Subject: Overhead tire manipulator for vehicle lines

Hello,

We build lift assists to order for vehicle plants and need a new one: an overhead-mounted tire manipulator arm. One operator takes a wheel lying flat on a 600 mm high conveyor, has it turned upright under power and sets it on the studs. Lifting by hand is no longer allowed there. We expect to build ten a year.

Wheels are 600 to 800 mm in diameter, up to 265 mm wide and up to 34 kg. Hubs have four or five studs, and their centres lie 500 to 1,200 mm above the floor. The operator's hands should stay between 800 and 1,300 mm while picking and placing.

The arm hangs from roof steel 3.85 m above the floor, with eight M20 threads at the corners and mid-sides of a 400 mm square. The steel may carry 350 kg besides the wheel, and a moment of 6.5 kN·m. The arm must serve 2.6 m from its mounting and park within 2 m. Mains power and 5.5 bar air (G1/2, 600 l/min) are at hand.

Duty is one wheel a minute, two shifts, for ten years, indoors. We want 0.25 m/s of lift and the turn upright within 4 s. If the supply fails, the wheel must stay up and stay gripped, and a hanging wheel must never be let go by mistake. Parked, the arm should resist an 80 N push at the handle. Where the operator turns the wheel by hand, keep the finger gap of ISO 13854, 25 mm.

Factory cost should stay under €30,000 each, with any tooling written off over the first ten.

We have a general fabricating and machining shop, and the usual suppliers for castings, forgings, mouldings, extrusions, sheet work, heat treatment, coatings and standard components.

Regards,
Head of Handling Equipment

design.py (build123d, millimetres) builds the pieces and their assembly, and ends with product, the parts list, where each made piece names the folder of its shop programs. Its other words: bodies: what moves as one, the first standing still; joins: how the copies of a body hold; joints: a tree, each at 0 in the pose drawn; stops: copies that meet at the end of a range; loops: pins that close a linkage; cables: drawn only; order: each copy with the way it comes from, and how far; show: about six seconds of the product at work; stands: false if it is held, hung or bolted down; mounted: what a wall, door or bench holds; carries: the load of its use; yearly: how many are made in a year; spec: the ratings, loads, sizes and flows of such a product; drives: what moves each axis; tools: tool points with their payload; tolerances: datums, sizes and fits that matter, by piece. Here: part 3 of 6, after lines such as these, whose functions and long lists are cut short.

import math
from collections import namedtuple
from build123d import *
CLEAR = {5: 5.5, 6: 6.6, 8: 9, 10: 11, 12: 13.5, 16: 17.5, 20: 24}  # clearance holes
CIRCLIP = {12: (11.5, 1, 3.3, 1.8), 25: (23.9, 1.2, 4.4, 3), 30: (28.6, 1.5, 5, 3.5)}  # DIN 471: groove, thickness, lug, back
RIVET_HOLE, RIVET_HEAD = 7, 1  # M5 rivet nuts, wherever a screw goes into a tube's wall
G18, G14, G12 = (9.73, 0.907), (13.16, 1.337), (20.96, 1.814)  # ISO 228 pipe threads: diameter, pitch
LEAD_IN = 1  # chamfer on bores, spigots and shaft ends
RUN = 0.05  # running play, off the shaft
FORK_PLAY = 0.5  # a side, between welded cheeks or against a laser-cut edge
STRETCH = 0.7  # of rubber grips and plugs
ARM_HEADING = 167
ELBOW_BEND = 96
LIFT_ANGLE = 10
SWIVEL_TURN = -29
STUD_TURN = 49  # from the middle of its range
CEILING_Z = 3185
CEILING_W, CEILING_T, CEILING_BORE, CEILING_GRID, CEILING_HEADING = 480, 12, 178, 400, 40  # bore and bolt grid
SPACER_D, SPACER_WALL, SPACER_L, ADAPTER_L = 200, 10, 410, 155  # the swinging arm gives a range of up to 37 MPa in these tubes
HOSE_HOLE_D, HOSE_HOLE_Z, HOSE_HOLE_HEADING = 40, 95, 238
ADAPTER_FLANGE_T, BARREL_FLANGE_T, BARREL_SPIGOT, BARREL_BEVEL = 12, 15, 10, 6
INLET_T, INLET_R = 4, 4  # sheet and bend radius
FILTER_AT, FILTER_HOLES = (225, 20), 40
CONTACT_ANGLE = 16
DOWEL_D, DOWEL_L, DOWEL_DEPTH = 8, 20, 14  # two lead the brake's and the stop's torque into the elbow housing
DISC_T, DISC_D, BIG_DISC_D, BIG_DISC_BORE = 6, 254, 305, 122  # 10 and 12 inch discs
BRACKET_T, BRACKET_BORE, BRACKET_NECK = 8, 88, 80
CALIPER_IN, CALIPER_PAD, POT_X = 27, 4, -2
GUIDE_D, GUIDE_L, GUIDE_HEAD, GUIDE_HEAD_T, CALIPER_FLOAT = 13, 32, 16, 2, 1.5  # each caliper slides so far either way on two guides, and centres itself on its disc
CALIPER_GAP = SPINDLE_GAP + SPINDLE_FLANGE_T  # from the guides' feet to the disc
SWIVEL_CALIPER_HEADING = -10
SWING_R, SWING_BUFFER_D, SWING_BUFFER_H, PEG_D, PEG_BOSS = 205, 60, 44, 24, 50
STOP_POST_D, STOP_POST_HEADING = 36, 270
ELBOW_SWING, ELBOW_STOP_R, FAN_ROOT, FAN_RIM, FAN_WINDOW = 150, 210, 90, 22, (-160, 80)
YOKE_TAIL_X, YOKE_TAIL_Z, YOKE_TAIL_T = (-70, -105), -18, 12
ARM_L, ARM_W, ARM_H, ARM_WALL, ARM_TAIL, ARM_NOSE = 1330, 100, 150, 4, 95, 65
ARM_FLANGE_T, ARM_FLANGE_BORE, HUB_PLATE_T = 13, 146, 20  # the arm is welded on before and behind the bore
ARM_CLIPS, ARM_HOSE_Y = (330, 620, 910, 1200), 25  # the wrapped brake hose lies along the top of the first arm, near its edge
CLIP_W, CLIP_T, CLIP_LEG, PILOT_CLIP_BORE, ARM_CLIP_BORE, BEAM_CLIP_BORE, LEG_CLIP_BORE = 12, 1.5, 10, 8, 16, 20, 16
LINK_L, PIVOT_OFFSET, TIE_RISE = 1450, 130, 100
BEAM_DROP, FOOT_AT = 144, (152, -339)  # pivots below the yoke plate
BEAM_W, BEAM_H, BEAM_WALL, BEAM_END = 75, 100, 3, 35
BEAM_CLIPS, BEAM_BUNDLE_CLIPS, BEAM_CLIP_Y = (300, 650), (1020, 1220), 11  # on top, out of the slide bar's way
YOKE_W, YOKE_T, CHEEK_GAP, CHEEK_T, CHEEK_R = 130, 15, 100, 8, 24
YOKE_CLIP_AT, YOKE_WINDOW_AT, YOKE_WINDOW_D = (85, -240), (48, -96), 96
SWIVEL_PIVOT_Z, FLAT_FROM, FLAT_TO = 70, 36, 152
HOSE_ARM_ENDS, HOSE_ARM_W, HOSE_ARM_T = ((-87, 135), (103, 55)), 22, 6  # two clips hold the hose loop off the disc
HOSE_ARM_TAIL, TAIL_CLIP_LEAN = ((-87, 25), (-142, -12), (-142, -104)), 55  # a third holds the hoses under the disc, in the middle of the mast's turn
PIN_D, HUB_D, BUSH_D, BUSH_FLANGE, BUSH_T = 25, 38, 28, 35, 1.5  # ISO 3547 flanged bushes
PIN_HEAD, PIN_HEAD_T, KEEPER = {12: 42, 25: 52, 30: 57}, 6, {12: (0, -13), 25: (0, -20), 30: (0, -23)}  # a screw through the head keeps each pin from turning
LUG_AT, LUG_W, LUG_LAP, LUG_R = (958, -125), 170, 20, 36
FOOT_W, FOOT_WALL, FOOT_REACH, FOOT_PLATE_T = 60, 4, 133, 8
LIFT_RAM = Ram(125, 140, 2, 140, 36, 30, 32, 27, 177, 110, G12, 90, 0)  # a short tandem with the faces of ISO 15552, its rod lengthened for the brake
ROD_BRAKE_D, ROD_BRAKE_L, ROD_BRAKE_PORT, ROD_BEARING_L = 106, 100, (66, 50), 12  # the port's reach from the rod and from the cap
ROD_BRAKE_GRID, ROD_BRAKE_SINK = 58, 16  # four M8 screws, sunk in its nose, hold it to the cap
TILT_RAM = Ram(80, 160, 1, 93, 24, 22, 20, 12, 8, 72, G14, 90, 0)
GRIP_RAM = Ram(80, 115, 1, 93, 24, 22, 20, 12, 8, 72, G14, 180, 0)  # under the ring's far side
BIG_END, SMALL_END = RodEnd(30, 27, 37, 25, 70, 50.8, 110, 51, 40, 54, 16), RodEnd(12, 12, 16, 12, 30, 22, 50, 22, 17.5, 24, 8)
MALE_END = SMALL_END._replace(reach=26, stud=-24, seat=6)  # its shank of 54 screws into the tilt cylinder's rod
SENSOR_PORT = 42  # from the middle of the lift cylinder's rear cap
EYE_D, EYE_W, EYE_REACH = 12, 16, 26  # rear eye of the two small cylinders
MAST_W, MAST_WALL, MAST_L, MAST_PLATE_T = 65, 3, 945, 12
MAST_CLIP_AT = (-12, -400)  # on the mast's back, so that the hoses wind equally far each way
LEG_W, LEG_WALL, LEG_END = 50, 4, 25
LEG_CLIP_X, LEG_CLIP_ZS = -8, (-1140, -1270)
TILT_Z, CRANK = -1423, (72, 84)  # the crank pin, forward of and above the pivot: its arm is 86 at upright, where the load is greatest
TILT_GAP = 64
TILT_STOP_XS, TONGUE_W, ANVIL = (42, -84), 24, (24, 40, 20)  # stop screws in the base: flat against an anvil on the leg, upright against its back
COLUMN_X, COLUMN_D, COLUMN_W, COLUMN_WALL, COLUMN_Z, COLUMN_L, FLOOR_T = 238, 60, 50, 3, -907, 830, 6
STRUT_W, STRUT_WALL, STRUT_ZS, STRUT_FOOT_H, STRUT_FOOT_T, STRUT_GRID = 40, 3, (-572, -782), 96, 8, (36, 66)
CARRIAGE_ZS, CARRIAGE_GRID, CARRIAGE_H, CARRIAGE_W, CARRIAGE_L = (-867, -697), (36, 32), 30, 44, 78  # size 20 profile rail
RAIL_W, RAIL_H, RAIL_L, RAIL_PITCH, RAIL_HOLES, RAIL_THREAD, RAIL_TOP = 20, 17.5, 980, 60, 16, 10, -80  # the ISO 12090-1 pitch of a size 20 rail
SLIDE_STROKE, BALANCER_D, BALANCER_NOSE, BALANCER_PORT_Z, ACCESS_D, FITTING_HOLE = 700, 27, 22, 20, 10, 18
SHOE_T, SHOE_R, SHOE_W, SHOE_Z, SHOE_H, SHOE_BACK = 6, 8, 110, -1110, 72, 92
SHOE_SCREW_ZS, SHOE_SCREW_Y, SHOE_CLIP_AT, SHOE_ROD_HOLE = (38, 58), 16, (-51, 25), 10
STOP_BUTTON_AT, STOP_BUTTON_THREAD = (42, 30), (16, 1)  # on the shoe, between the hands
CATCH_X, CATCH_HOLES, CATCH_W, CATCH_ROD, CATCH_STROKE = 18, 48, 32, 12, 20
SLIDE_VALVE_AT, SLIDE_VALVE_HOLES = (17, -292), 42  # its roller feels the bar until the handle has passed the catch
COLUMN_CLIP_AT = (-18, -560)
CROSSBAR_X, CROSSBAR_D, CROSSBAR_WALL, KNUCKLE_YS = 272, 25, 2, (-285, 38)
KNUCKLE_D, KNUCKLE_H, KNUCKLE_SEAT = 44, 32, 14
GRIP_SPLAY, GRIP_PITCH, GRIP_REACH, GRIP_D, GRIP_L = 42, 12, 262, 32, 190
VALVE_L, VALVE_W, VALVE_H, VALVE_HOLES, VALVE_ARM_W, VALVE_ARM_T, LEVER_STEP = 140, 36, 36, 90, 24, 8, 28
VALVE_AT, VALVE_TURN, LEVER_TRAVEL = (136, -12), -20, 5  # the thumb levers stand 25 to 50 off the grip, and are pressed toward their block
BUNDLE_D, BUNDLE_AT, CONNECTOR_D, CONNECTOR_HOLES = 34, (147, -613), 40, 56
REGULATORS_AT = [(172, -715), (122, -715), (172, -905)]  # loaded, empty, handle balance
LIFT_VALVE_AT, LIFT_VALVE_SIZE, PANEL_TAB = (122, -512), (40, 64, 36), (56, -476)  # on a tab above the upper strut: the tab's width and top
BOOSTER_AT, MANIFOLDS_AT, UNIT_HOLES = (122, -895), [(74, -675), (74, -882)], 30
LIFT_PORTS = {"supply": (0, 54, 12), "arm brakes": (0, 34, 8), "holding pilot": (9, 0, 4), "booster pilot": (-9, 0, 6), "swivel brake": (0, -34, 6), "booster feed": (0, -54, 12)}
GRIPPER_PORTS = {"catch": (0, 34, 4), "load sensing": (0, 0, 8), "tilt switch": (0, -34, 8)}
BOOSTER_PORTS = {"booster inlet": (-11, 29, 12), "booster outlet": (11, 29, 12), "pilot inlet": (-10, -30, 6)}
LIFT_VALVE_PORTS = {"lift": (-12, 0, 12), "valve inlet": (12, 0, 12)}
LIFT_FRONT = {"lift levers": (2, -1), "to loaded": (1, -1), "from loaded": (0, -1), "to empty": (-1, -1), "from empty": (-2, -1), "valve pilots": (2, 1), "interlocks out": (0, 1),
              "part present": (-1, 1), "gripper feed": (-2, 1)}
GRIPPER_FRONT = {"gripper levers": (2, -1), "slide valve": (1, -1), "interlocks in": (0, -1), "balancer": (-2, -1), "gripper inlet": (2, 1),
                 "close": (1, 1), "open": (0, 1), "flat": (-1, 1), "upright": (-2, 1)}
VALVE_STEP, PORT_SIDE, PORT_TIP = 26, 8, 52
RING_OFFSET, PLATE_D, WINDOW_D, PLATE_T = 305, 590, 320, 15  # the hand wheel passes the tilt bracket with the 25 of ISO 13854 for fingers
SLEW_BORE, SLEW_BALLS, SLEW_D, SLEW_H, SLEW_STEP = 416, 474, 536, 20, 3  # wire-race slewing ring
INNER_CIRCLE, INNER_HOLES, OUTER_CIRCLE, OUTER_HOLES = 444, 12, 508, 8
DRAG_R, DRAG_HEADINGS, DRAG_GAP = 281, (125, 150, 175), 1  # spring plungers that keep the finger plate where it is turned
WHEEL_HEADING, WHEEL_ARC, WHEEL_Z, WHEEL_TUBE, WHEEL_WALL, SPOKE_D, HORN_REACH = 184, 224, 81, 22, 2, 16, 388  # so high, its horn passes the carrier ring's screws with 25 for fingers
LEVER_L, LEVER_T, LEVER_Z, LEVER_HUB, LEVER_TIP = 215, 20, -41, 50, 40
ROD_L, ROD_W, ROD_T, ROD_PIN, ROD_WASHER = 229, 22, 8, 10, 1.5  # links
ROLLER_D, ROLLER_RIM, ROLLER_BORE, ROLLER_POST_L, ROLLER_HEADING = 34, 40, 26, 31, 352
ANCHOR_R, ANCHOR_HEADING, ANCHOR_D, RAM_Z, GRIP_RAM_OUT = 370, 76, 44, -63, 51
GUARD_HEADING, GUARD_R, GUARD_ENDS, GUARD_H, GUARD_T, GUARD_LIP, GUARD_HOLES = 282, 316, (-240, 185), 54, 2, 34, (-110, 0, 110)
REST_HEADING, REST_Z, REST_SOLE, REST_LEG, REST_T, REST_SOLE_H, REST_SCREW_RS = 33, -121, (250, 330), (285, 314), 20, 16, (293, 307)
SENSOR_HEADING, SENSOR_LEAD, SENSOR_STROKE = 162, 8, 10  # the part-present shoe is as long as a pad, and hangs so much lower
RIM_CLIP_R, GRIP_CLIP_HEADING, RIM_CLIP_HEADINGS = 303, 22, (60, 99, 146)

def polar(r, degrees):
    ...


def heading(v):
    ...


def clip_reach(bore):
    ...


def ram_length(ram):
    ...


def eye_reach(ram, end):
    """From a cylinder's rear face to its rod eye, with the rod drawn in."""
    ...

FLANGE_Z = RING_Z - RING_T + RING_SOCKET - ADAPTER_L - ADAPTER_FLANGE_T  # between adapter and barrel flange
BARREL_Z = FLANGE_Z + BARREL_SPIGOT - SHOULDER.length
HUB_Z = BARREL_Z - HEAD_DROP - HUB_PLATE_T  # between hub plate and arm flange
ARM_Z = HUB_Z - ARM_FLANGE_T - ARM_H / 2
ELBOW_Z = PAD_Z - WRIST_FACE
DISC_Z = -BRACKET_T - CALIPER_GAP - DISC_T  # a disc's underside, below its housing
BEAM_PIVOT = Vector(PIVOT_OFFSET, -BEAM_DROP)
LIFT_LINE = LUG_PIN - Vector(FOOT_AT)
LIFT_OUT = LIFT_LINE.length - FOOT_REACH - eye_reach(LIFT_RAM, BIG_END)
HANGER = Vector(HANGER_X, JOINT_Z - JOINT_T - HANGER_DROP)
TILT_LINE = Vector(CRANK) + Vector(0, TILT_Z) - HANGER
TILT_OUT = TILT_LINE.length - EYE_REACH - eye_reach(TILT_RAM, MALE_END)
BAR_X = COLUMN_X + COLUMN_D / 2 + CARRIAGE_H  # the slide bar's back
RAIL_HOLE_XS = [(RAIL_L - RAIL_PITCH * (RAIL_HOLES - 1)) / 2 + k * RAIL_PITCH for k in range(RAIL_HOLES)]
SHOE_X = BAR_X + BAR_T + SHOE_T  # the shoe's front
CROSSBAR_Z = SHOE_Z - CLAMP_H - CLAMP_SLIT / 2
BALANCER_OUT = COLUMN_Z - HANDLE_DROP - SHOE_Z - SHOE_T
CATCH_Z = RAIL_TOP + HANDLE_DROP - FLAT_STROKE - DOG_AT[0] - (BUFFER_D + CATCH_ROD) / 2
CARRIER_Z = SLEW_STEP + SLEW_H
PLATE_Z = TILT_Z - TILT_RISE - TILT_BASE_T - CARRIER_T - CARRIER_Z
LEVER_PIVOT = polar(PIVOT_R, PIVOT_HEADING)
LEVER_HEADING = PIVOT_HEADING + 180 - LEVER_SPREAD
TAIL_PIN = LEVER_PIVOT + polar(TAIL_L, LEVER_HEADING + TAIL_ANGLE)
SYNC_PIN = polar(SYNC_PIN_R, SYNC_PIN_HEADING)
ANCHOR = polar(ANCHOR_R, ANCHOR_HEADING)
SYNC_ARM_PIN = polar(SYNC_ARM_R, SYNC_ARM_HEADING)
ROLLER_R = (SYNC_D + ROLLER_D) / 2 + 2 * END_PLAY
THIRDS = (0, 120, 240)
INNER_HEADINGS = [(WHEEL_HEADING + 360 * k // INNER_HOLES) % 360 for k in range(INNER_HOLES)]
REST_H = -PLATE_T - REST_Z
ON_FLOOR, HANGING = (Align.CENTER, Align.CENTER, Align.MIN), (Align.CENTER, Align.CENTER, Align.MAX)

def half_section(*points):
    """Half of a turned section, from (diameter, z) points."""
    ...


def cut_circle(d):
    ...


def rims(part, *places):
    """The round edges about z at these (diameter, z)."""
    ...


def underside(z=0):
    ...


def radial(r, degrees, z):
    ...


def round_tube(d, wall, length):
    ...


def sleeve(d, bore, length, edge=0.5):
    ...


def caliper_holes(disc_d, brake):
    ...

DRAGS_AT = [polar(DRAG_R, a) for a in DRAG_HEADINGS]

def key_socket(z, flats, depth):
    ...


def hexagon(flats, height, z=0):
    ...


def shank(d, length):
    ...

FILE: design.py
def make_dowel():  # ISO 2338
    with BuildPart() as pin:
        Cylinder(DOWEL_D / 2, DOWEL_L, align=ON_FLOOR)
        chamfer(pin.edges().filter_by(GeomType.CIRCLE), 0.5)
    return pin.part


def roller_cone(b):
    """The rollers' lean and own taper (radians), their distance from the apex, and the apex's height."""
    middle = (b.bore + b.od) / 4
    lean = math.radians(CONTACT_ANGLE) / (1 + b.roller / 2 / middle)
    reach = middle / math.sin(lean)
    return lean, math.radians(CONTACT_ANGLE) - lean, reach, b.width - 0.53 * b.cone - reach * math.cos(lean)


def bearing_cup(b):
    slope, apex = math.tan(math.radians(CONTACT_ANGLE)), roller_cone(b)[3]
    with BuildPart() as cup:
        revolve(half_section((b.od, 0), (b.od, b.cup), (0.08 + 2 * (b.cup - apex) * slope, b.cup), (0.08 - 2 * apex * slope, 0)), Axis.Z)
        fillet(rims(cup, (b.od, 0)), 1.5)
    return cup.part


def bearing_cone(b):
    """Inner ring, rollers and cage."""
    lean, taper, reach, apex = roller_cone(b)
    long, low, high, front = 0.68 * b.cone, b.width - 0.87 * b.cone, b.width - 0.19 * b.cone, b.width - b.cone
    small, large = (2 * (z - apex) * math.tan(lean - taper) + 0.1 for z in (low, high))
    cage, flare, sheet = (b.bore + b.od) / 2 + 0.4 * b.roller, 0.82 * b.cone * math.tan(lean), 0.24 * b.roller
    with BuildPart() as cone:
        revolve(half_section((cage - flare, low - 0.07 * b.cone), (cage + flare, high + 0.07 * b.cone), (cage + flare - sheet, high + 0.07 * b.cone),
                             (cage - flare - sheet, low - 0.07 * b.cone)), Axis.Z)
        with Locations(*[Rot(0, 0, 360 * k / b.rollers) * Pos(0, 0, apex) * Rot(0, math.degrees(lean), 0) * Pos(0, 0, reach) for k in range(b.rollers)]):
            Cone((reach - long / 2) * math.tan(taper), (reach + long / 2) * math.tan(taper), long)
        revolve(half_section((b.bore, front), (small + sheet, front), (small + sheet, low), (small, low), (large, high), (large + 0.7 * b.roller, high),
                             (large + 0.7 * b.roller, b.width), (b.bore, b.width)), Axis.Z)
        fillet(rims(cone, (b.bore, b.width)), 1.5)
    return cone.part


def lip_seal(c):  # DIN 3760 A
    room, w = c.bearing.od - c.land, c.seal
    case = [(0.93, 0), (1, 0.1), (1, 0.9), (0.93, 1), (0.76, 1), (0.72, 0.95), (0.72, 0.28)]
    lip = [(0.3, 0.28), (0.25, 0.42), (0.3, 0.56), (0.36, 0.8), (0.3, 0.95), (0.23, 0.95), (0, 0.72), (0.2, 0.28), (0.22, 0)]
    with BuildPart() as seal:
        revolve(half_section(*[(c.land + a * room, b * w) for a, b in case], *[(c.land + 2 * a * w, b * w) for a, b in lip]), Axis.Z)
    return seal.part


def make_grease_nipple():  # DIN 71412 A
    with BuildPart() as nipple:
        add(hexagon(7, 3))
        revolve(half_section((0, 10.5), (3.2, 10.5), (6.5, 7.9), (6.5, 6.8), (4.9, 5.8), (4.9, 4.4), (6, 3), *shank(6, 5.5)), Axis.Z)
    return nipple.part


def make_rivet_nut():
    with BuildPart() as nut:
        revolve(half_section((5.6, RIVET_HEAD), (10, RIVET_HEAD), (10, 0), (RIVET_HOLE, 0), (RIVET_HOLE, -14.1), (RIVET_HOLE - 0.8, -14.5), (5, -14.5), (5, -9), (5.6, -9)), Axis.Z)
    return nut.part


def make_lever_nut():  # ISO 7040 M12
    with BuildPart() as nut:
        add(hexagon(18, 10.8))
        revolve(half_section((0, 5), (16.9, 5), (16.9, 13.2), (14.4, 14.4), (0, 14.4)), Axis.Z)
        Hole(12 / 2)
    return nut.part


def make_drag_plunger():
    """M16 x 32; its nose lies on z = 0."""
    with BuildPart() as body:
        revolve(half_section((7.6, 0), (14, 0), (16, 1), (16, 31), (14, 32), (0, 32), (0, 14), (7.6, 14)), Axis.Z)
        key_socket(32, 5, 5)
    return body.part


def make_drag_pin():
    with BuildPart() as pin:
        Cylinder(7.5 / 2, 14 + DRAG_GAP, align=ON_FLOOR)
        fillet(pin.edges().group_by(Axis.Z)[0], 1)
    return pin.part


def caliper_body(brake):
    """It floats over the disc's rim, clear of its bracket on z = 0. Springs in the pot press the pads; air lifts them, 0.5 each."""
    near, far = CALIPER_PAD - CALIPER_GAP, -CALIPER_GAP - DISC_T - CALIPER_PAD
    with BuildPart() as body:
        with BuildSketch(Plane.XY.offset(far - brake.jaw)):
            with Locations(((brake.out - CALIPER_IN) / 2, 0)):
                RectangleRounded(brake.out + CALIPER_IN, brake.w, 6)
        extrude(amount=brake.jaw - far - CALIPER_FLOAT)
        with Locations((3, 0, near)):
            Box(2 * CALIPER_IN, brake.w, near - far, align=(Align.MAX, Align.CENTER, Align.MAX), mode=Mode.SUBTRACT)
        with Locations((-CALIPER_IN / 2, 0, far)):  # the pad on the body
            Box(CALIPER_IN - 3, brake.w / 2, CALIPER_PAD, align=ON_FLOOR)
        with Locations((POT_X, 0, brake.pot_h)):
            Cylinder(brake.pot_d / 2, brake.pot_h + CALIPER_FLOAT, align=HANGING)
            chamfer(body.edges().group_by(Axis.Z)[-1], 2)
            Cylinder(7, 16, align=ON_FLOOR)  # two push-in ports; one is plugged at the end of a line
            with Locations(radial(0, 0, 8)):
                Cylinder(6, 16, align=ON_FLOOR)
        with Locations((-CALIPER_IN / 2, 0, near)):
            Cylinder(10.05, 12, align=ON_FLOOR, mode=Mode.SUBTRACT)
        with Locations(underside(far - brake.jaw)):
            with Locations(*caliper_holes(0, brake)):
                CounterBoreHole(GUIDE_D / 2 + RUN, (GUIDE_HEAD + 1) / 2, brake.jaw - far - GUIDE_L + GUIDE_HEAD_T + CALIPER_FLOAT)
    return body.part


def caliper_pad(brake):
    with BuildPart() as pad:
        with Locations((-CALIPER_IN / 2, 0, -CALIPER_GAP)):
            Box(CALIPER_IN - 3, brake.w / 2, CALIPER_PAD - 1, align=ON_FLOOR)
            Cylinder(10, CALIPER_PAD + 11, align=ON_FLOOR)
    return pad.part


def make_caliper_guide():
    """Its screw clamps it to the bracket, and leaves the caliper free."""
    under = GUIDE_HEAD_T - GUIDE_L
    with BuildPart() as guide:
        revolve(half_section((8.4, 0), (GUIDE_D, 0), (GUIDE_D, under), (GUIDE_HEAD, under), (GUIDE_HEAD, -GUIDE_L), (8.4, -GUIDE_L)), Axis.Z)
    return guide.part


def cap_zs(ram):
    return [k * (ram.stroke + ram.piston + ram.cap) for k in range(ram.stages + 1)]


def ram_ports(ram):
    """One in each cap, and a second in a tandem's middle cap for the rear stage's rod side."""
    sides = [(z, ram.facing) for z in cap_zs(ram)] + [(z, ram.facing + 90) for z in cap_zs(ram)[1:-1]]
    return [radial(ram.side / 2, facing, z + ram.cap / 2) * Pos(0, ram.offset, 0) for z, facing in sides]


def grid_corners(grid):
    return [(x * grid / 2, y * grid / 2) for x in (1, -1) for y in (1, -1)]


def sensor_port(ram):
    return ram_ports(ram)[0] * Pos(0, SENSOR_PORT, 0)


def ram_frame(ram, eye):
    """A tie-rod cylinder's end caps and tie rods. The rear face lies on z = 0, and the eye's pin runs along y."""
    with BuildPart() as frame:
        for z in cap_zs(ram):
            with BuildSketch(Plane.XY.offset(z)):
                RectangleRounded(ram.side, ram.side, ram.side / 12)
                if z:
                    cut_circle(ram.rod + 0.2)
            extrude(amount=ram.cap)
        with Locations(*ram_ports(ram)):
            Hole(ram.port[0] / 2, 10)
        with GridLocations(ram.grid, ram.grid, 2, 2):
            Cylinder(ram.bore / 20, ram_length(ram), align=ON_FLOOR)
            with Locations((0, 0, ram_length(ram))):
                add(hexagon(round(ram.bore / 7), round(ram.bore / 12)))
        with Locations((0, 0, ram_length(ram))):  # rod bearing
            add(sleeve(1.8 * ram.rod, ram.rod + 0.2, min(0.5 * ram.out, ROD_BEARING_L)))
        if eye:
            with BuildSketch(Plane.XZ):
                Rectangle(28, EYE_REACH, align=(Align.CENTER, Align.MAX))
                with Locations((0, -EYE_REACH)):
                    Circle(14)
                    cut_circle(EYE_D)
            extrude(amount=EYE_W / 2, both=True)
        else:
            with GridLocations(ram.grid, ram.grid, 2, 2):
                Hole(12 / 2, 24)
            with Locations(sensor_port(ram)):
                Hole(G18[0] / 2, 8)
            with Locations(*[(x, y, ram_length(ram)) for x, y in grid_corners(ROD_BRAKE_GRID)]):
                Hole(8 / 2, ROD_BRAKE_SINK + 4)
    return frame.part


def ram_tube(ram):
    return round_tube(ram.bore + 6, 3, ram.stroke + ram.piston)


def ram_rod(ram, end):
    """Rod and pistons, drawn in."""
    tip = ram_length(ram) + ram.out
    with BuildPart() as rod:
        with Locations(*[(0, 0, z + ram.cap) for z in cap_zs(ram)[:-1]]):
            Cylinder(ram.bore / 2 - 0.1, ram.piston, align=ON_FLOOR)
        revolve(half_section((0, ram.cap + 1), (ram.rod, ram.cap + 1), (ram.rod, tip), (ram.thread, tip), (ram.thread, tip + end.stud), (0, tip + end.stud)), Axis.Z)
        if end.stud > 0:
            chamfer(rims(rod, (ram.thread, tip + end.stud)), LEAD_IN)
    return rod.part


def make_rod_brake():
    """It sits on the lift cylinder's nose. Springs wedge its collet on the rod, and pilot air frees it."""
    ram, (reach, z) = LIFT_RAM, ROD_BRAKE_PORT
    seat, bore = 1.8 * ram.rod + 2 * RUN, ram.rod + 0.2
    with BuildPart() as brake:
        revolve(half_section((seat, 0), (ROD_BRAKE_D, 0), (ROD_BRAKE_D, ROD_BRAKE_L), (bore, ROD_BRAKE_L), (bore, ROD_BEARING_L), (seat, ROD_BEARING_L)), Axis.Z)
        chamfer(rims(brake, (ROD_BRAKE_D, ROD_BRAKE_L)), 3)
        with Locations(*[(x, y, ROD_BRAKE_L) for x, y in grid_corners(ROD_BRAKE_GRID)]):
            CounterBoreHole(CLEAR[8] / 2, 15 / 2, ROD_BRAKE_SINK)
        with Locations(radial(reach + 8, ram.facing, z)):  # quick exhaust valve
            Cylinder(10, reach + 12 - ROD_BRAKE_D / 2, align=HANGING)
        with Locations((0, reach, z)):
            Cylinder(4.5, 18, align=HANGING)
    return brake.part


def make_end_switch():
    """It sits on the tube, where the piston's magnet works it at the end of the stroke; its tubes leave toward +x."""
    with BuildPart() as switch:
        Box(30, 14, 16, align=ON_FLOOR)
        with Locations(radial(0, 0, 10)):
            Cylinder(5, 22, align=ON_FLOOR)
    return switch.part


def rod_end_body(end):
    with BuildPart() as body:
        Cylinder(end.eye / 2, end.eye_w, rotation=(90, 0, 0))
        fillet(body.edges().filter_by(GeomType.CIRCLE), 0.15 * end.eye_w)
        with Locations((0, 0, -end.reach)):
            Cylinder(end.neck / 2, end.reach - (end.ball + end.eye) / 4, align=ON_FLOOR)
            add(hexagon(end.neck + 1.5, end.reach / 8))
            Hole(end.thread / 2, end.deep)
        Sphere(end.ball / 2 + 0.03, mode=Mode.SUBTRACT)
    return body.part


def make_tilt_rod_end():
    end = MALE_END
    with BuildPart() as body:
        Cylinder(end.eye / 2, end.eye_w, rotation=(90, 0, 0))
        fillet(body.edges().filter_by(GeomType.CIRCLE), 0.15 * end.eye_w)
        revolve(half_section((0, 0), (end.thread - 2, 0), (end.thread - 2, -end.eye / 2 + 2), (end.thread, -end.eye / 2 - 1), *shank(end.thread, end.reach + end.seat + end.deep)), Axis.Z)
        Sphere(end.ball / 2 + 0.03, mode=Mode.SUBTRACT)
    return body.part


def rod_end_ball(end):
    with BuildPart() as ball:
        Sphere(end.ball / 2, rotation=(90, 0, 0))
        Box(end.eye, end.wide, end.eye, mode=Mode.INTERSECT)
        Cylinder(end.bore / 2, end.eye, rotation=(90, 0, 0), mode=Mode.SUBTRACT)
    return ball.part


BALANCER_CAP, BALANCER_PISTON, BALANCER_ROD, BALANCER_THREAD, BALANCER_TIP = 32, 24, 8, 20, 12
BALANCER_BORE, LOCK_W, LOCK_L, LOCK_PORTS = 20, 34, 48, (8, 32)


def make_balancer_body():  # ISO 6432; the shoulder behind its nose lies on z = 0, and the rod points down
    inside = BALANCER_CAP + SLIDE_STROKE + BALANCER_PISTON
    with BuildPart() as body:
        revolve(half_section((BALANCER_ROD + 0.2, -BALANCER_THREAD), (BALANCER_NOSE, -BALANCER_THREAD), (BALANCER_NOSE, 0), (BALANCER_D, 0), (BALANCER_D, BALANCER_CAP), (BALANCER_BORE + 2, BALANCER_CAP), (BALANCER_BORE + 2, inside),
                             (BALANCER_D, inside), (BALANCER_D, inside + 18), (0, inside + 18), (0, inside), (BALANCER_BORE, inside), (BALANCER_BORE, BALANCER_CAP), (BALANCER_ROD + 0.2, BALANCER_CAP)), Axis.Z)
        with Locations(radial(BALANCER_D / 2, 90, BALANCER_PORT_Z)):
            Hole(G18[0] / 2, 7)
        with Locations(radial(BALANCER_D / 2, 90, inside + 9)):  # the upper port breathes into the column
            Hole(G18[0] / 2, 7)
    return body.part


def make_balancer_rod():
    top = BALANCER_CAP + SLIDE_STROKE
    with BuildPart() as rod:
        revolve(half_section((0, top + BALANCER_PISTON), (BALANCER_BORE - 0.2, top + BALANCER_PISTON), (BALANCER_BORE - 0.2, top), (BALANCER_ROD, top),
                             *shank(BALANCER_ROD, BALANCER_OUT + BALANCER_TIP)), Axis.Z)
    return rod.part


def make_rod_lock():
    """It screws on the balancer's nose. A spring shuts its jaws on the rod under 3 bar; the balancer's air runs through its two ports."""
    with BuildPart() as lock:
        Box(LOCK_W, LOCK_W, LOCK_L, align=HANGING)
        fillet(lock.edges().filter_by(Axis.Z), 4)
        Hole(BALANCER_NOSE / 2, BALANCER_THREAD - FLOOR_T + 2)
        Hole(BALANCER_ROD / 2)
        with Locations(*[Pos(side * LOCK_PORTS[0], 0, 0) * radial(LOCK_W / 2, 90, -LOCK_PORTS[1]) for side in (1, -1)]):
            Cylinder(5, 8, align=ON_FLOOR)
    return lock.part


CATCH_BODY, CATCH_ROOM, CATCH_PISTON = (-40, 20), 20, 8


def make_catch_cylinder():
    """Its feet lie on z = 0 and its rod points along x. A spring pushes the rod out, and air draws it in."""
    back, front = CATCH_BODY
    with BuildPart() as body:
        with Locations(((back + front) / 2, 0)):
            Box(front - back, CATCH_W, CATCH_W, align=ON_FLOOR)
        fillet(body.edges().filter_by(Axis.X).group_by(Axis.Z)[-1], 4)
        Box(16, CATCH_HOLES + 14, 2 * CLIP_T, align=ON_FLOOR)
        with GridLocations(0, CATCH_HOLES, 1, 2):
            Hole(CLEAR[5] / 2)
        with Locations(radial(0, 0, CATCH_W / 2)):
            Cylinder(CATCH_ROOM / 2, CATCH_STROKE + CATCH_PISTON, align=HANGING, mode=Mode.SUBTRACT)
            Cylinder(CATCH_ROD / 2 + RUN, front, align=ON_FLOOR, mode=Mode.SUBTRACT)
        with Locations(Pos(back / 2, 0, 0) * radial(CATCH_W / 2, -90, CATCH_W / 2)):
            Cylinder(4.5, 10, align=ON_FLOOR)
    return body.part


def make_catch_rod():
    with BuildPart() as rod:
        with Locations(radial(0, 0, CATCH_W / 2)):
            Cylinder(CATCH_ROOM / 2 - 0.1, CATCH_PISTON, align=HANGING)
            Cylinder(CATCH_ROD / 2, CATCH_BODY[1] + CATCH_STROKE, align=ON_FLOOR)
        chamfer(rod.edges().group_by(Axis.X)[-1], 0.5)
    return rod.part


def rail_section(play):
    side, waist = RAIL_W / 2 + play, 0.36 * RAIL_W + play
    with BuildSketch(Plane.YZ) as section:
        Polygon((0, -play), (side, -play), (side, 0.45 * RAIL_H), (waist, 0.58 * RAIL_H), (waist, 0.68 * RAIL_H), (side, 0.8 * RAIL_H), (side, RAIL_H - 1 + play),
                (side - 1, RAIL_H + play), (0, RAIL_H + play), align=None)
        mirror(about=Plane.YZ)
    return section.sketch


def make_rail():
    with BuildPart() as rail:
        extrude(rail_section(0), RAIL_L, dir=(1, 0, 0))
        with Locations(*[(x, 0, 0) for x in RAIL_HOLE_XS]):
            Hole(6 / 2, RAIL_THREAD)
    return rail.part


def make_carriage():
    with BuildPart() as carriage:
        with Locations((0, 0, CARRIAGE_H)):
            Box(CARRIAGE_L - 27, CARRIAGE_W, CARRIAGE_H - 4.6, align=HANGING)
            with Locations((0, 0, -1)):  # end caps
                Box(CARRIAGE_L, CARRIAGE_W - 1, CARRIAGE_H - 5.6, align=HANGING)
            with GridLocations(*CARRIAGE_GRID, 2, 2):
                Hole(5 / 2, 6)
        extrude(rail_section(0.05), CARRIAGE_L, dir=(1, 0, 0), both=True, mode=Mode.SUBTRACT)
    return carriage.part


def make_slew_inner():
    with BuildPart() as ring:
        revolve(half_section((SLEW_BORE, 0), (SLEW_BALLS - 1, 0), (SLEW_BALLS - 1, SLEW_H), (SLEW_BORE, SLEW_H)), Axis.Z)
        with Locations((0, 0, (SLEW_H + SLEW_STEP) / 2)):  # the row of balls
            Torus(SLEW_BALLS / 2, 4)
        with Locations(*[polar(INNER_CIRCLE / 2, a) for a in INNER_HEADINGS]):
            Hole(CLEAR[8] / 2)
    return ring.part


def make_slew_outer():
    with BuildPart() as ring:
        revolve(half_section((SLEW_BALLS + 1, SLEW_STEP), (SLEW_D, SLEW_STEP), (SLEW_D, CARRIER_Z), (SLEW_BALLS + 1, CARRIER_Z)), Axis.Z)
        with Locations((0, 0, (SLEW_H + SLEW_STEP) / 2)):
            Torus(SLEW_BALLS / 2, 4.03, mode=Mode.SUBTRACT)
        with PolarLocations(OUTER_CIRCLE / 2, OUTER_HOLES, 22.5):
            Hole(6 / 2)
    return ring.part


def make_grip():
    bore = CROSSBAR_D - STRETCH
    with BuildPart() as grip:
        revolve(half_section((bore, 0), (GRIP_D, 0), (GRIP_D, GRIP_L), (0, GRIP_L), (0, GRIP_L - 4), (bore, GRIP_L - 4)), Axis.Z)
        fillet(rims(grip, (GRIP_D, GRIP_L)), 3)
    return grip.part


def make_tube_plug():
    bore = WHEEL_TUBE - 2 * WHEEL_WALL + STRETCH
    with BuildPart() as plug:
        revolve(half_section((0, 3), (WHEEL_TUBE, 3), (WHEEL_TUBE, 0), (bore, 0), (bore, -3), (bore - 2, -8), (0, -8)), Axis.Z)
        fillet(rims(plug, (WHEEL_TUBE, 3)), 2)
    return plug.part


def snap_grommet(hole, wall):
    """For a plate whose outside lies on z = 0."""
    rim, bore = hole + 6, hole - 5
    with BuildPart() as grommet:
        revolve(half_section((bore, 2), (rim, 2), (rim, 0), (hole, 0), (hole, -wall), (hole + 2, -wall), (hole - 1, -wall - 3), (bore, -wall - 3)), Axis.Z)
        fillet(rims(grommet, (bore, 2), (rim, 2)), 1)
    return grommet.part


def p_clip(bore):
    """The screw stands on the origin; the hose runs along x, toward +y."""
    with BuildPart() as clip:
        with BuildSketch(Plane.YZ):
            with Locations((clip_reach(bore), 0)):
                Rectangle(clip_reach(bore) + CLIP_W / 2, 2 * CLIP_T, align=(Align.MAX, Align.MIN))
                with Locations((0, bore / 2 + CLIP_T)):
                    Circle(bore / 2 + CLIP_T)
                    cut_circle(bore)
        extrude(amount=CLIP_W / 2, both=True)
        Hole(5.3 / 2)
    return clip.part


def make_column_plug():
    with BuildPart() as plug:
        with BuildSketch():
            RectangleRounded(COLUMN_D, COLUMN_W, 1.5 * COLUMN_WALL)
        extrude(amount=4)
        fillet(plug.edges().group_by(Axis.Z)[-1], 2)
        with BuildSketch():
            RectangleRounded(COLUMN_D - 2 * COLUMN_WALL + STRETCH, COLUMN_W - 2 * COLUMN_WALL + STRETCH, 0.5 * COLUMN_WALL)
            Rectangle(COLUMN_D - 4 * COLUMN_WALL, COLUMN_W - 4 * COLUMN_WALL, mode=Mode.SUBTRACT)
        extrude(amount=-12)
    return plug.part


def elbow_size(port):
    """Height of the tube's axis and reach of its collar."""
    return round(port[0] * 0.5 + 9), round(port[0] * 0.85 + 12)


def push_in_elbow(port):
    """The thread points down, and the tube comes in from +x."""
    (high, reach), body = elbow_size(port), port[0] + 1
    with BuildPart() as elbow:
        add(hexagon(round(port[0] + 3), 5))
        revolve(half_section((0, high + body / 2), (body - 3, high + body / 2), (body, high + body / 2 - 1.5), (body, 0), (port[0], 0), *shank(port[0], 7)), Axis.Z)
        with Locations(radial(0, 0, high)):
            Cylinder(body / 2 - 0.5, reach - 3, align=ON_FLOOR)
            Cylinder(body / 2 - 1.5, reach, align=ON_FLOOR)
    return elbow.part


def make_push_in_fitting():
    with BuildPart() as fitting:
        add(hexagon(13, 8))
        revolve(half_section((0, 18), (10, 18), (10, 15), (12, 15), (12, 0), (G18[0], 0), *shank(G18[0], 6)), Axis.Z)
    return fitting.part


def make_silencer():
    with BuildPart() as silencer:
        add(hexagon(24, 6))
        revolve(half_section((0, 24), (8, 24), (8, 16), (17, 16), (20, 6), (G12[0], 6), *shank(G12[0], 9)), Axis.Z)  # with its throttle screw on top
    return silencer.part


def valve_size(port):
    """Height and reach of the inlet, and of the pilot ports."""
    high, reach = elbow_size(port)
    return (high, reach + 4), (2 * high, 20)


def holding_valve(port, through):
    """It screws into a cylinder's port, and holds the air there until it is piloted or its button is pressed.

    All its tubes lie before the seat. Inlet and pilot may run through to the next valve; a spare port is plugged.
    """
    ((high, reach), (pilot, pilot_reach)), body = valve_size(port), round(port[0] + 7)
    with BuildPart() as valve:
        add(hexagon(body - 2, 7))
        revolve(half_section((0, pilot + 11), (7, pilot + 11), (7, pilot + 7), (body - 6, pilot + 7), (body - 6, pilot - 7), (body, pilot - 7), (body, 7), (port[0], 7), *shank(port[0], 9)), Axis.Z)
        with Locations(radial(reach, 0, high)):
            Cylinder(port[0] / 2, reach * (2 if through else 1), align=HANGING)
        with Locations(radial(0, 0, pilot)):
            Cylinder(4.5, 2 * pilot_reach)
        with Locations(radial(0, -90, high)):  # throttle screw
            Cylinder(3, body / 2 + 6, align=ON_FLOOR)
    return valve.part


SENSOR_TUBES = (20, 0, 22)


def make_load_sensor():
    """The pressure under its thread works it, against a spring that the screw on top sets."""
    with BuildPart() as valve:
        add(hexagon(17, 6))
        revolve(half_section((0, 44), (8, 44), (8, 36), (22, 36), (22, 6), (G18[0], 6), *shank(G18[0], 7)), Axis.Z)
        with Locations(radial(0, 0, SENSOR_TUBES[2])):
            Cylinder(6, 2 * SENSOR_TUBES[0])
    return valve.part


def rear_ports(ports):
    for x, z, d in ports.values():
        with Locations(Pos(-x, z) * underside().location):
            Hole(d / 2, 12)


def back_holes(d, spacing, depth=10):
    with Locations(underside()):
        with GridLocations(0, spacing, 1, 2):
            Hole(d / 2, depth)

def air_unit(w, h, knob, bowl=0):
    """A square-bodied air unit with its back on z = 0, its knob toward +y and a bowl below."""
    with BuildPart() as unit:
        Box(w, h, w, align=ON_FLOOR)
        fillet(unit.edges().filter_by(Axis.Y), w / 10)
        with Locations(Location((0, 0, w / 2), (-90, 0, 0))):
            Cylinder(0.4 * w, h / 2 + knob, align=ON_FLOOR)
            if bowl:
                Cylinder(0.4 * w, h / 2 + bowl, align=HANGING)
        fillet(unit.edges().group_by(Axis.Y)[-1] + (unit.edges().group_by(Axis.Y)[0] if bowl else []), w / 10)
    return unit.part


REGULATOR_W, REGULATOR_PORTS, FILTER_W = 44, (14, -22), 64


def make_regulator():
    with BuildPart() as unit:
        add(air_unit(REGULATOR_W, 56, 52))
        back_holes(5, UNIT_HOLES)
        with Locations((0, 0, REGULATOR_W)):
            Hole(G18[0] / 2, 10)
        with Locations(*[(side * REGULATOR_PORTS[0], REGULATOR_PORTS[1], REGULATOR_W) for side in (1, -1)]):  # in and out
            Cylinder(4.5, 16)
    return unit.part


def make_booster():
    with BuildPart() as unit:
        add(air_unit(REGULATOR_W + 4, 80, 24))
        back_holes(5, UNIT_HOLES)
        rear_ports(BOOSTER_PORTS)
    return unit.part


def make_lift_valve():
    """Its silencer stands on top, and the pilots of both levers enter its front."""
    w, h, deep = LIFT_VALVE_SIZE
    with BuildPart() as valve:
        Box(w, h, deep, align=ON_FLOOR)
        fillet(valve.edges().filter_by(Axis.Y), 3)
        with Locations(Location((0, h / 2, deep / 2), (-90, 0, 0))):
            Cone(10, 8, 18, align=ON_FLOOR)
        with Locations((0, -h / 4, deep)):
            Cylinder(6, 16)
        back_holes(5, UNIT_HOLES)
        rear_ports(LIFT_VALVE_PORTS)
    return valve.part


def make_gauge():
    with BuildPart() as gauge:
        Box(14, 14, 6, align=ON_FLOOR)
        revolve(half_section((0, 22), (35, 22), (35, 24), (40, 24), (40, 18), (38, 18), (38, 6), (G18[0], 6), *shank(G18[0], 8)), Axis.Z)
        with Locations((0, 0, 22)):
            with PolarLocations(14.5, 11, -45, 270, endpoint=True):  # scale
                Box(3, 0.6, 0.6, mode=Mode.SUBTRACT)
            Box(22, 1, 1, rotation=(0, 0, 110))
    return gauge.part


def manifold(front, rear):
    with BuildPart() as block:
        Box(36, 136, 22, align=ON_FLOOR)
        with Locations((0, 0, 22)):
            with GridLocations(0, VALVE_STEP, 1, 5):  # five air-piloted valves
                Box(32, 22, 22, align=ON_FLOOR)
        with Locations(*[(side * PORT_SIDE, valve * VALVE_STEP, PORT_TIP) for valve, side in front.values()]):
            Cylinder(5, 10, align=HANGING)
        back_holes(5, UNIT_HOLES)
        rear_ports(rear)
    return block.part


def make_lift_manifold():
    with BuildPart() as block:
        add(manifold(LIFT_FRONT, LIFT_PORTS))
        with Locations(Location((0, 68, 11), (-90, 0, 0))):  # silencer of the dump valve
            Cone(9, 7, 10, align=ON_FLOOR)
    return block.part


def make_gripper_manifold():
    return manifold(GRIPPER_FRONT, GRIPPER_PORTS)


def make_tube_connector():
    """It takes the sleeved bundle from behind the panel, and splits it for the two manifolds."""
    with BuildPart() as connector:
        Box(CONNECTOR_HOLES + 14, 36, 20, align=ON_FLOOR)
        fillet(connector.edges().filter_by(Axis.Z), 4)
        Cylinder(CONNECTOR_D / 2, 25, align=HANGING)
        with GridLocations(20, 0, 2, 1):
            Cylinder(7, 48, align=ON_FLOOR)
        with GridLocations(CONNECTOR_HOLES, 0, 2, 1):
            Hole(5 / 2, 10)
    return connector.part


def make_slide_valve():
    """Its roller is drawn pressed by the slide bar."""
    roller = CARRIAGE_H - RIVET_HEAD - 5
    with BuildPart() as valve:
        Box(SLIDE_VALVE_HOLES + 12, 12, 2 * CLIP_T, align=ON_FLOOR)
        Box(30, 12, 17, align=ON_FLOOR)
        Box(6, 10, roller + 2, align=ON_FLOOR)
        with Locations((0, 0, roller)):
            Cylinder(5, 6, rotation=(90, 0, 0))
        with Locations((0, -6, 9)):
            Cylinder(5, 12, rotation=(90, 0, 0))
        with GridLocations(SLIDE_VALVE_HOLES, 0, 2, 1):
            Hole(CLEAR[5] / 2)
    return valve.part


def make_filter_regulator():
    with BuildPart() as unit:
        add(air_unit(FILTER_W, 60, 60, 75))
        with Locations(underside()):
            with GridLocations(FILTER_HOLES, 0, 2, 1):
                Hole(6 / 2, 12)
        with Locations((0, 0, FILTER_W)):
            Hole(G18[0] / 2, 10)
        with Locations(*[radial(FILTER_W / 2, turn, FILTER_W / 2) for turn in (0, 180)]):
            Hole(G12[0] / 2, 12)
    return unit.part


def make_shut_off_valve():  # lockable and venting; G1/2 male to G1/2 female
    with BuildPart() as valve:
        revolve(half_section((G12[0], 130), (30, 130), (30, 110), (38, 104), (38, 56), (30, 50), (24, 50), (24, 0), (G12[0], 0), *shank(G12[0], 10), (0, 114), (G12[0], 114)), Axis.Z)
        with Locations((0, 0, 112)):
            add(hexagon(32, 18))
            Cylinder(G12[0] / 2, 20, align=ON_FLOOR, mode=Mode.SUBTRACT)
        with Locations((0, 24, 80)):
            Cylinder(6, 20, rotation=(90, 0, 0))
            with Locations((0, 11, 35)):  # lever
                Box(18, 4, 100)
    return valve.part


def make_valve_levers():
    """They rise from their hinge in the block's +y side toward the grip, and stand clear of that side."""
    back = LEVER_TRAVEL
    with BuildPart() as levers:
        with BuildSketch(Plane.YZ):
            with Locations((VALVE_W / 2, 0)):
                Polygon((-9, -22), (back + 4, -22), (back + 4, -4), (13, 25), (10, 26), (back, -2), (back, -14), (-9, -14), align=None)
        one = extrude(amount=7, both=True)
        with GridLocations(2 * LEVER_STEP, 0, 2, 1):
            add(one)
        with Locations((0, VALVE_W / 2 - 5, -18)):
            Cylinder(2, 2 * LEVER_STEP, rotation=(0, 90, 0))
    return levers.part


def make_valve_block():
    """Three lever valves and a latching button in one block, whose top lies on z = 0."""
    with BuildPart() as block:
        Box(VALVE_L, VALVE_W, VALVE_H, align=HANGING)
        fillet(block.edges(), 2)
        with GridLocations(VALVE_HOLES, 0, 2, 1):
            Hole(5 / 2, 10)
        with Locations((0, -VALVE_W / 2, -VALVE_H / 2)):
            Cylinder(8, 10, rotation=(90, 0, 0))
        add(make_valve_levers(), mode=Mode.SUBTRACT)
    return block.part


def make_stop_button():
    """It latches when struck, and is turned to release. Its collar lies on z = 0."""
    with BuildPart() as button:
        revolve(half_section((0, 24), (30, 24), (30, 16), (14, 13), (14, 8), (22, 8), (22, 0), (STOP_BUTTON_THREAD[0], 0), *shank(STOP_BUTTON_THREAD[0], SHOE_T + 10)), Axis.Z)
        fillet(rims(button, (30, 24)), 5)
    return button.part


STOP_VALVE_PORT = (0, 22, -18)


def make_stop_valve():
    with BuildPart() as valve:
        Box(26, 26, 28, align=HANGING)
        Hole(STOP_BUTTON_THREAD[0] / 2, 12)
        with Locations(radial(STOP_VALVE_PORT[1], 90, STOP_VALVE_PORT[2])):
            Cylinder(6, 10, align=HANGING)
    return valve.part


PART_BODY, PART_ROOM, PART_STEM, PART_PORT = (9, 72), 22, (12, 6), (0, 20, 58)


def make_part_valve():
    """It hangs by its stud from z = 0, and is set for height there; z points at the tire."""
    (top, bottom), (w, t) = PART_BODY, PART_STEM
    with BuildPart() as valve:
        with Locations((0, 0, top)):
            Box(24, 22, bottom - top, align=ON_FLOOR)
            fillet(valve.edges().filter_by(Axis.Z), 3)
        revolve(half_section((0, top), (12, top), *shank(12, PLATE_T - 1)), Axis.Z)
        with Locations(radial(PART_PORT[1], 90, PART_PORT[2])):
            Cylinder(6, 10, align=HANGING)
        with Locations((0, 0, PART_ROOM)):
            Cylinder(8, SENSOR_STROKE + 4, align=ON_FLOOR, mode=Mode.SUBTRACT)
            Box(w + 2 * RUN, t + 2 * RUN, bottom, align=ON_FLOOR, mode=Mode.SUBTRACT)
    return valve.part


def make_part_shoe():
    """Its flat stem keeps it along the gripper's radius."""
    collar, sole = PART_ROOM + SENSOR_STROKE, REST_H + SENSOR_LEAD
    with BuildPart() as shoe:
        with Locations((0, 0, sole)):
            Box(REST_SOLE[1] - REST_SOLE[0], 16, 8, align=HANGING)
        fillet(shoe.edges().group_by(Axis.Z)[-1], 3)
        with Locations((0, 0, collar)):
            Cylinder(7.9, 4, align=ON_FLOOR)
            Box(*PART_STEM, sole - collar - 4, align=ON_FLOOR)
    return shoe.part


# ---------------------------------------------------------------- frames
FLIP, ALONG = Rot(180, 0, 0), Rot(0, 90, 0)
UPRIGHT, BACKWARD = Rot(90, 0, 0), Rot(-90, 0, 0)  # z toward -y, and toward +y
FACING = UPRIGHT * Rot(0, 180, 0)  # z toward +y, with y up


def up(z):
    return Pos(0, 0, z)


def turn(degrees):
    return Rot(0, 0, degrees)


def rise(degrees):
    return Rot(0, -degrees, 0)


def at_points(frame, points, then=Location()):
    return [frame * Pos(*point) * then for point in points]


def on_circle(frame, d, count, start, then=Location()):
    return at_points(frame, [polar(d / 2, start + 360 * k / count) for k in range(count)], then)


def on_grid(frame, dx, dy, then=Location()):
    return at_points(frame, [(x * dx / 2, y * dy / 2) for x in (1, -1) for y in (1, -1)], then)


def each(frames, then):
    return [frame * then for frame in frames]


def outward(pivots, width):
    """On both sides of each pivot, facing out."""
    return [pivot * Pos(0, side * width / 2, 0) * way for pivot in pivots for side, way in ((-1, UPRIGHT), (1, BACKWARD))]


def cheeks(frame, gap):
    return [frame * Pos(0, y, 0) * UPRIGHT for y in (-gap / 2, gap / 2 + CHEEK_T)]


def hubs(pivots, length):
    return each(pivots, Pos(0, length / 2, 0) * UPRIGHT)


def pins(pivots, gap):
    return each(pivots, Pos(0, -gap / 2 - CHEEK_T, 0) * UPRIGHT)


def clips(pivots, gap, d):
    return each(pins(pivots, gap), up(-gap - 2 * CHEEK_T - 2 * FORK_PLAY - CIRCLIP[d][1] - 0.05))


def kept_pins(name, pivots, gap, d=PIN_D):
    return {name: pins(pivots, gap), "Keeper screw": each(pins(pivots, gap), Pos(*KEEPER[d], PIN_HEAD_T)), f"Circlip {d}": clips(pivots, gap, d)}


def upright_clip(frame, x, y, z, lean=-90):
    """A clip on a face that looks toward +y; its hose runs upward, beside the screw."""
    return frame * Pos(x, y, z) * BACKWARD * turn(lean)


def port(frame, ram, n):
    return frame * ram_ports(ram)[n]


def rod_eye(frame, ram, end, out):
    return frame * up(eye_reach(ram, end) + out)


ARM = turn(ARM_HEADING)
CEILING = turn(CEILING_HEADING) * up(CEILING_Z - CEILING_T)
SPACER = turn(HOSE_HOLE_HEADING) * up(CEILING_Z - CEILING_T - SPACER_L)
INLET = ARM * up(FLANGE_Z + ADAPTER_FLANGE_T)
FILTER = INLET * Pos(FILTER_AT[0], INLET_T, FILTER_AT[1]) * FACING
BARREL = ARM * up(BARREL_Z)
HUB = ARM * up(HUB_Z)
ELBOW_HOUSING = ARM * Pos(ARM_L, 0, ELBOW_Z) * turn(180)
ELBOW = ARM * Pos(ARM_L, 0, ELBOW_Z) * turn(ELBOW_BEND)
YOKE = ELBOW * up(DISC_Z - YOKE_T)
BEAM = YOKE * Pos(BEAM_PIVOT.X, 0, BEAM_PIVOT.Y) * rise(LIFT_ANGLE)
TIE = up(TIE_RISE) * BEAM
BEAM_TIP, TIE_TIP = BEAM * Pos(LINK_L, 0, 0), TIE * Pos(LINK_L, 0, 0)
LUG = BEAM * Pos(LUG_AT[0], 0, LUG_AT[1])
FOOT = YOKE * Pos(FOOT_AT[0], 0, FOOT_AT[1]) * rise(heading(LIFT_LINE))
LIFT_CYLINDER = FOOT * Pos(FOOT_REACH, 0, 0) * ALONG
SWIVEL = BEAM_TIP * rise(-LIFT_ANGLE) * Pos(PIVOT_OFFSET, 0, -SWIVEL_PIVOT_Z)
SWIVEL_BRAKE = SWIVEL * turn(SWIVEL_CALIPER_HEADING)
MAST = SWIVEL * turn(SWIVEL_TURN)
STRUT_FEET = [MAST * Pos(MAST_W / 2, 0, z) * ALONG * turn(90) for z in STRUT_ZS]
MAST_BOSSES = [boss for foot in STRUT_FEET for boss in on_grid(foot, *STRUT_GRID)]
PANEL = MAST * Pos(0, -STRUT_W / 2 - RIVET_HEAD, 0)
COLUMN = MAST * Pos(COLUMN_X, 0, COLUMN_Z)
RAIL = MAST * Pos(BAR_X, 0, RAIL_TOP) * ALONG * FLIP
CARRIAGES = [RAIL * Pos(RAIL_TOP - z, 0, 0) for z in CARRIAGE_ZS]
HANDLEBAR = MAST * Pos(CROSSBAR_X, 0, CROSSBAR_Z) * rise(-GRIP_PITCH)
KNUCKLES = [HANDLEBAR * Pos(0, KNUCKLE_YS[0], 0), HANDLEBAR * Pos(0, KNUCKLE_YS[1], 0) * FLIP]
VALVE_ARMS = [HANDLEBAR * Pos(0, KNUCKLE_YS[0], -KNUCKLE_H / 2 - VALVE_ARM_T), HANDLEBAR * Pos(0, KNUCKLE_YS[1], -KNUCKLE_H / 2) * FLIP]
VALVE_BLOCKS = [VALVE_ARMS[0] * Pos(*VALVE_AT) * turn(VALVE_TURN + 180), VALVE_ARMS[1] * Pos(*VALVE_AT, VALVE_ARM_T) * turn(VALVE_TURN) * FLIP]
HANGER_PIVOT = MAST * Pos(HANGER.X, 0, HANGER.Y)
TILT_CYLINDER = HANGER_PIVOT * rise(heading(TILT_LINE)) * Pos(EYE_REACH, 0, 0) * ALONG
TILT = MAST * up(TILT_Z)
CRANK_PIVOT = TILT * Pos(CRANK[0], 0, CRANK[1])
CRANK_PIN = pins([CRANK_PIVOT], TILT_GAP)[0]
CARRIER = MAST * Pos(0, -RING_OFFSET, PLATE_Z)
ROTOR = CARRIER * turn(270 + STUD_TURN - WHEEL_HEADING)
WHEEL = ROTOR * turn(WHEEL_HEADING - WHEEL_ARC / 2) * up(WHEEL_Z)
SECTORS = [ROTOR * turn(third) for third in THIRDS]
LEVER_POSTS = each(SECTORS, Pos(LEVER_PIVOT) * up(-PLATE_T))
LEVERS = each(SECTORS, Pos(LEVER_PIVOT) * up(LEVER_Z) * turn(LEVER_HEADING))
FINGERS = each(LEVERS, Pos(LEVER_L, 0, 0))
TAIL_PINS, SYNC_PINS = (each(SECTORS, Pos(pin) * up(LEVER_Z) * FLIP) for pin in (TAIL_PIN, SYNC_PIN))
SYNC_LINKS = each(SECTORS, Pos(TAIL_PIN) * up(LEVER_Z - ROD_WASHER - ROD_T) * turn(heading(SYNC_PIN - TAIL_PIN)))
SYNC_ARM = ROTOR * Pos(SYNC_ARM_PIN) * up(LEVER_Z) * FLIP
ANCHOR_POST = ROTOR * Pos(ANCHOR) * up(-PLATE_T)
GRIP_CYLINDER = ROTOR * Pos(ANCHOR) * up(RAM_Z) * turn(heading(SYNC_ARM_PIN - ANCHOR)) * Pos(EYE_REACH, 0, 0) * ALONG * turn(-90)
ROLLERS = on_circle(ROTOR, 2 * ROLLER_R, 3, ROLLER_HEADING, up(-PLATE_T - ROLLER_POST_L))
GUARD = ROTOR * turn(GUARD_HEADING)
LIFT_EYE, TILT_EYE = rod_eye(LIFT_CYLINDER, LIFT_RAM, BIG_END, LIFT_OUT), rod_eye(TILT_CYLINDER, TILT_RAM, MALE_END, TILT_OUT)
GRIP_EYE = rod_eye(GRIP_CYLINDER, GRIP_RAM, SMALL_END, GRIP_RAM_OUT)
SHOULDER_CALIPER = BARREL * Pos(BIG_DISC_D / 2, 0, -DISC_T - CALIPER_GAP) * FLIP
ELBOW_CALIPER, SWIVEL_CALIPER = each([ELBOW_HOUSING, SWIVEL_BRAKE], Pos(DISC_D / 2, 0, -BRACKET_T))
STOP_POST = HUB * Pos(polar(SWING_R, STOP_POST_HEADING)) * up(HUB_PLATE_T)
TAIL_POST = YOKE * Pos(-ELBOW_STOP_R, 0, YOKE_TAIL_Z + YOKE_TAIL_T)
TILT_STOPS = at_points(TILT, [(x, 0) for x in TILT_STOP_XS])
ARM_CLIP_PLACES = at_points(ARM * up(ARM_Z + ARM_H / 2 + RIVET_HEAD), [(x, ARM_HOSE_Y - clip_reach(ARM_CLIP_BORE)) for x in ARM_CLIPS])
BEAM_CLIP_PLACES, BEAM_BUNDLE_PLACES = (at_points(BEAM * up(BEAM_H / 2 + RIVET_HEAD), [(x, BEAM_CLIP_Y) for x in xs]) for xs in (BEAM_CLIPS, BEAM_BUNDLE_CLIPS))
YOKE_CLIP = upright_clip(YOKE, YOKE_CLIP_AT[0], CHEEK_GAP / 2 + CHEEK_T, YOKE_CLIP_AT[1], 90)
HOSE_ARM = SWIVEL * Pos(0, CHEEK_GAP / 2 + CHEEK_T + HOSE_ARM_T, 0)
LOOP_CLIPS = [upright_clip(HOSE_ARM, x, 0, z, lean) for (x, z), lean in zip(HOSE_ARM_ENDS, (-65, -90))]
TAIL_CLIP = HOSE_ARM * Pos(HOSE_ARM_TAIL[-1][0], -HOSE_ARM_T, HOSE_ARM_TAIL[-1][1]) * UPRIGHT * turn(180 + TAIL_CLIP_LEAN)
MAST_CLIP = MAST * Pos(-MAST_W / 2 - RIVET_HEAD, *MAST_CLIP_AT) * rise(90)
LEG_CLIPS = [upright_clip(MAST, LEG_CLIP_X, LEG_W / 2 + RIVET_HEAD, z) for z in LEG_CLIP_ZS]
COLUMN_CLIP = upright_clip(MAST, COLUMN_X + COLUMN_CLIP_AT[0], COLUMN_W / 2 + RIVET_HEAD, COLUMN_CLIP_AT[1])
GRIP_CLIP, *RIM_CLIPS = [ROTOR * turn(a) * Pos(RIM_CLIP_R, 0, 0) * turn(-90) for a in (GRIP_CLIP_HEADING, *RIM_CLIP_HEADINGS)]
SHOE_CLIP = MAST * Pos(SHOE_X, SHOE_CLIP_AT[0], SHOE_Z + SHOE_CLIP_AT[1]) * ALONG * turn(180)
STOP_BUTTON = MAST * Pos(SHOE_X, STOP_BUTTON_AT[0], SHOE_Z + STOP_BUTTON_AT[1]) * ALONG * turn(180)
SLIDE_VALVE = MAST * Pos(COLUMN_X + COLUMN_D / 2 + RIVET_HEAD, *SLIDE_VALVE_AT) * ALONG * turn(180)
CATCH = MAST * Pos(COLUMN_X + CATCH_X, -COLUMN_W / 2 - RIVET_HEAD, CATCH_Z) * UPRIGHT
COLUMN_RIVETS = [*[SLIDE_VALVE * Pos(side * SLIDE_VALVE_HOLES / 2, 0, 0) for side in (1, -1)], *[CATCH * Pos(0, side * CATCH_HOLES / 2, 0) for side in (1, -1)], COLUMN_CLIP]
CONNECTOR = PANEL * Pos(BUNDLE_AT[0], 0, BUNDLE_AT[1]) * FACING
DRAGS = at_points(CARRIER, DRAGS_AT)
REGULATORS = [PANEL * Pos(x, 0, z) * FACING for x, z in REGULATORS_AT]
BOOSTER, LIFT_VALVE, LIFT_MANIFOLD, GRIPPER_MANIFOLD = [PANEL * Pos(x, 0, z) * FACING for x, z in (BOOSTER_AT, LIFT_VALVE_AT, *MANIFOLDS_AT)]
FILTER_OUTLET = FILTER * radial(FILTER_W / 2, 0, FILTER_W / 2) * turn(180)
CHECK_VALVES = [port(LIFT_CYLINDER, LIFT_RAM, cap) for cap in (0, 1)]
LOAD_SENSOR = LIFT_CYLINDER * sensor_port(LIFT_RAM)
LIFT_SWITCH = LIFT_CYLINDER * radial(LIFT_RAM.bore / 2 + 3, 180, LIFT_RAM.cap + 18) * turn(180)
ROD_BRAKE = LIFT_CYLINDER * up(ram_length(LIFT_RAM))
TILT_VALVES = [port(TILT_CYLINDER, TILT_RAM, cap) for cap in (0, 1)]
TILT_SWITCH = TILT_CYLINDER * radial(TILT_RAM.bore / 2 + 3, -90, TILT_RAM.cap + TILT_RAM.stroke + 5)
GRIP_VALVES = [port(GRIP_CYLINDER, GRIP_RAM, cap) * turn(90) for cap in (0, 1)]
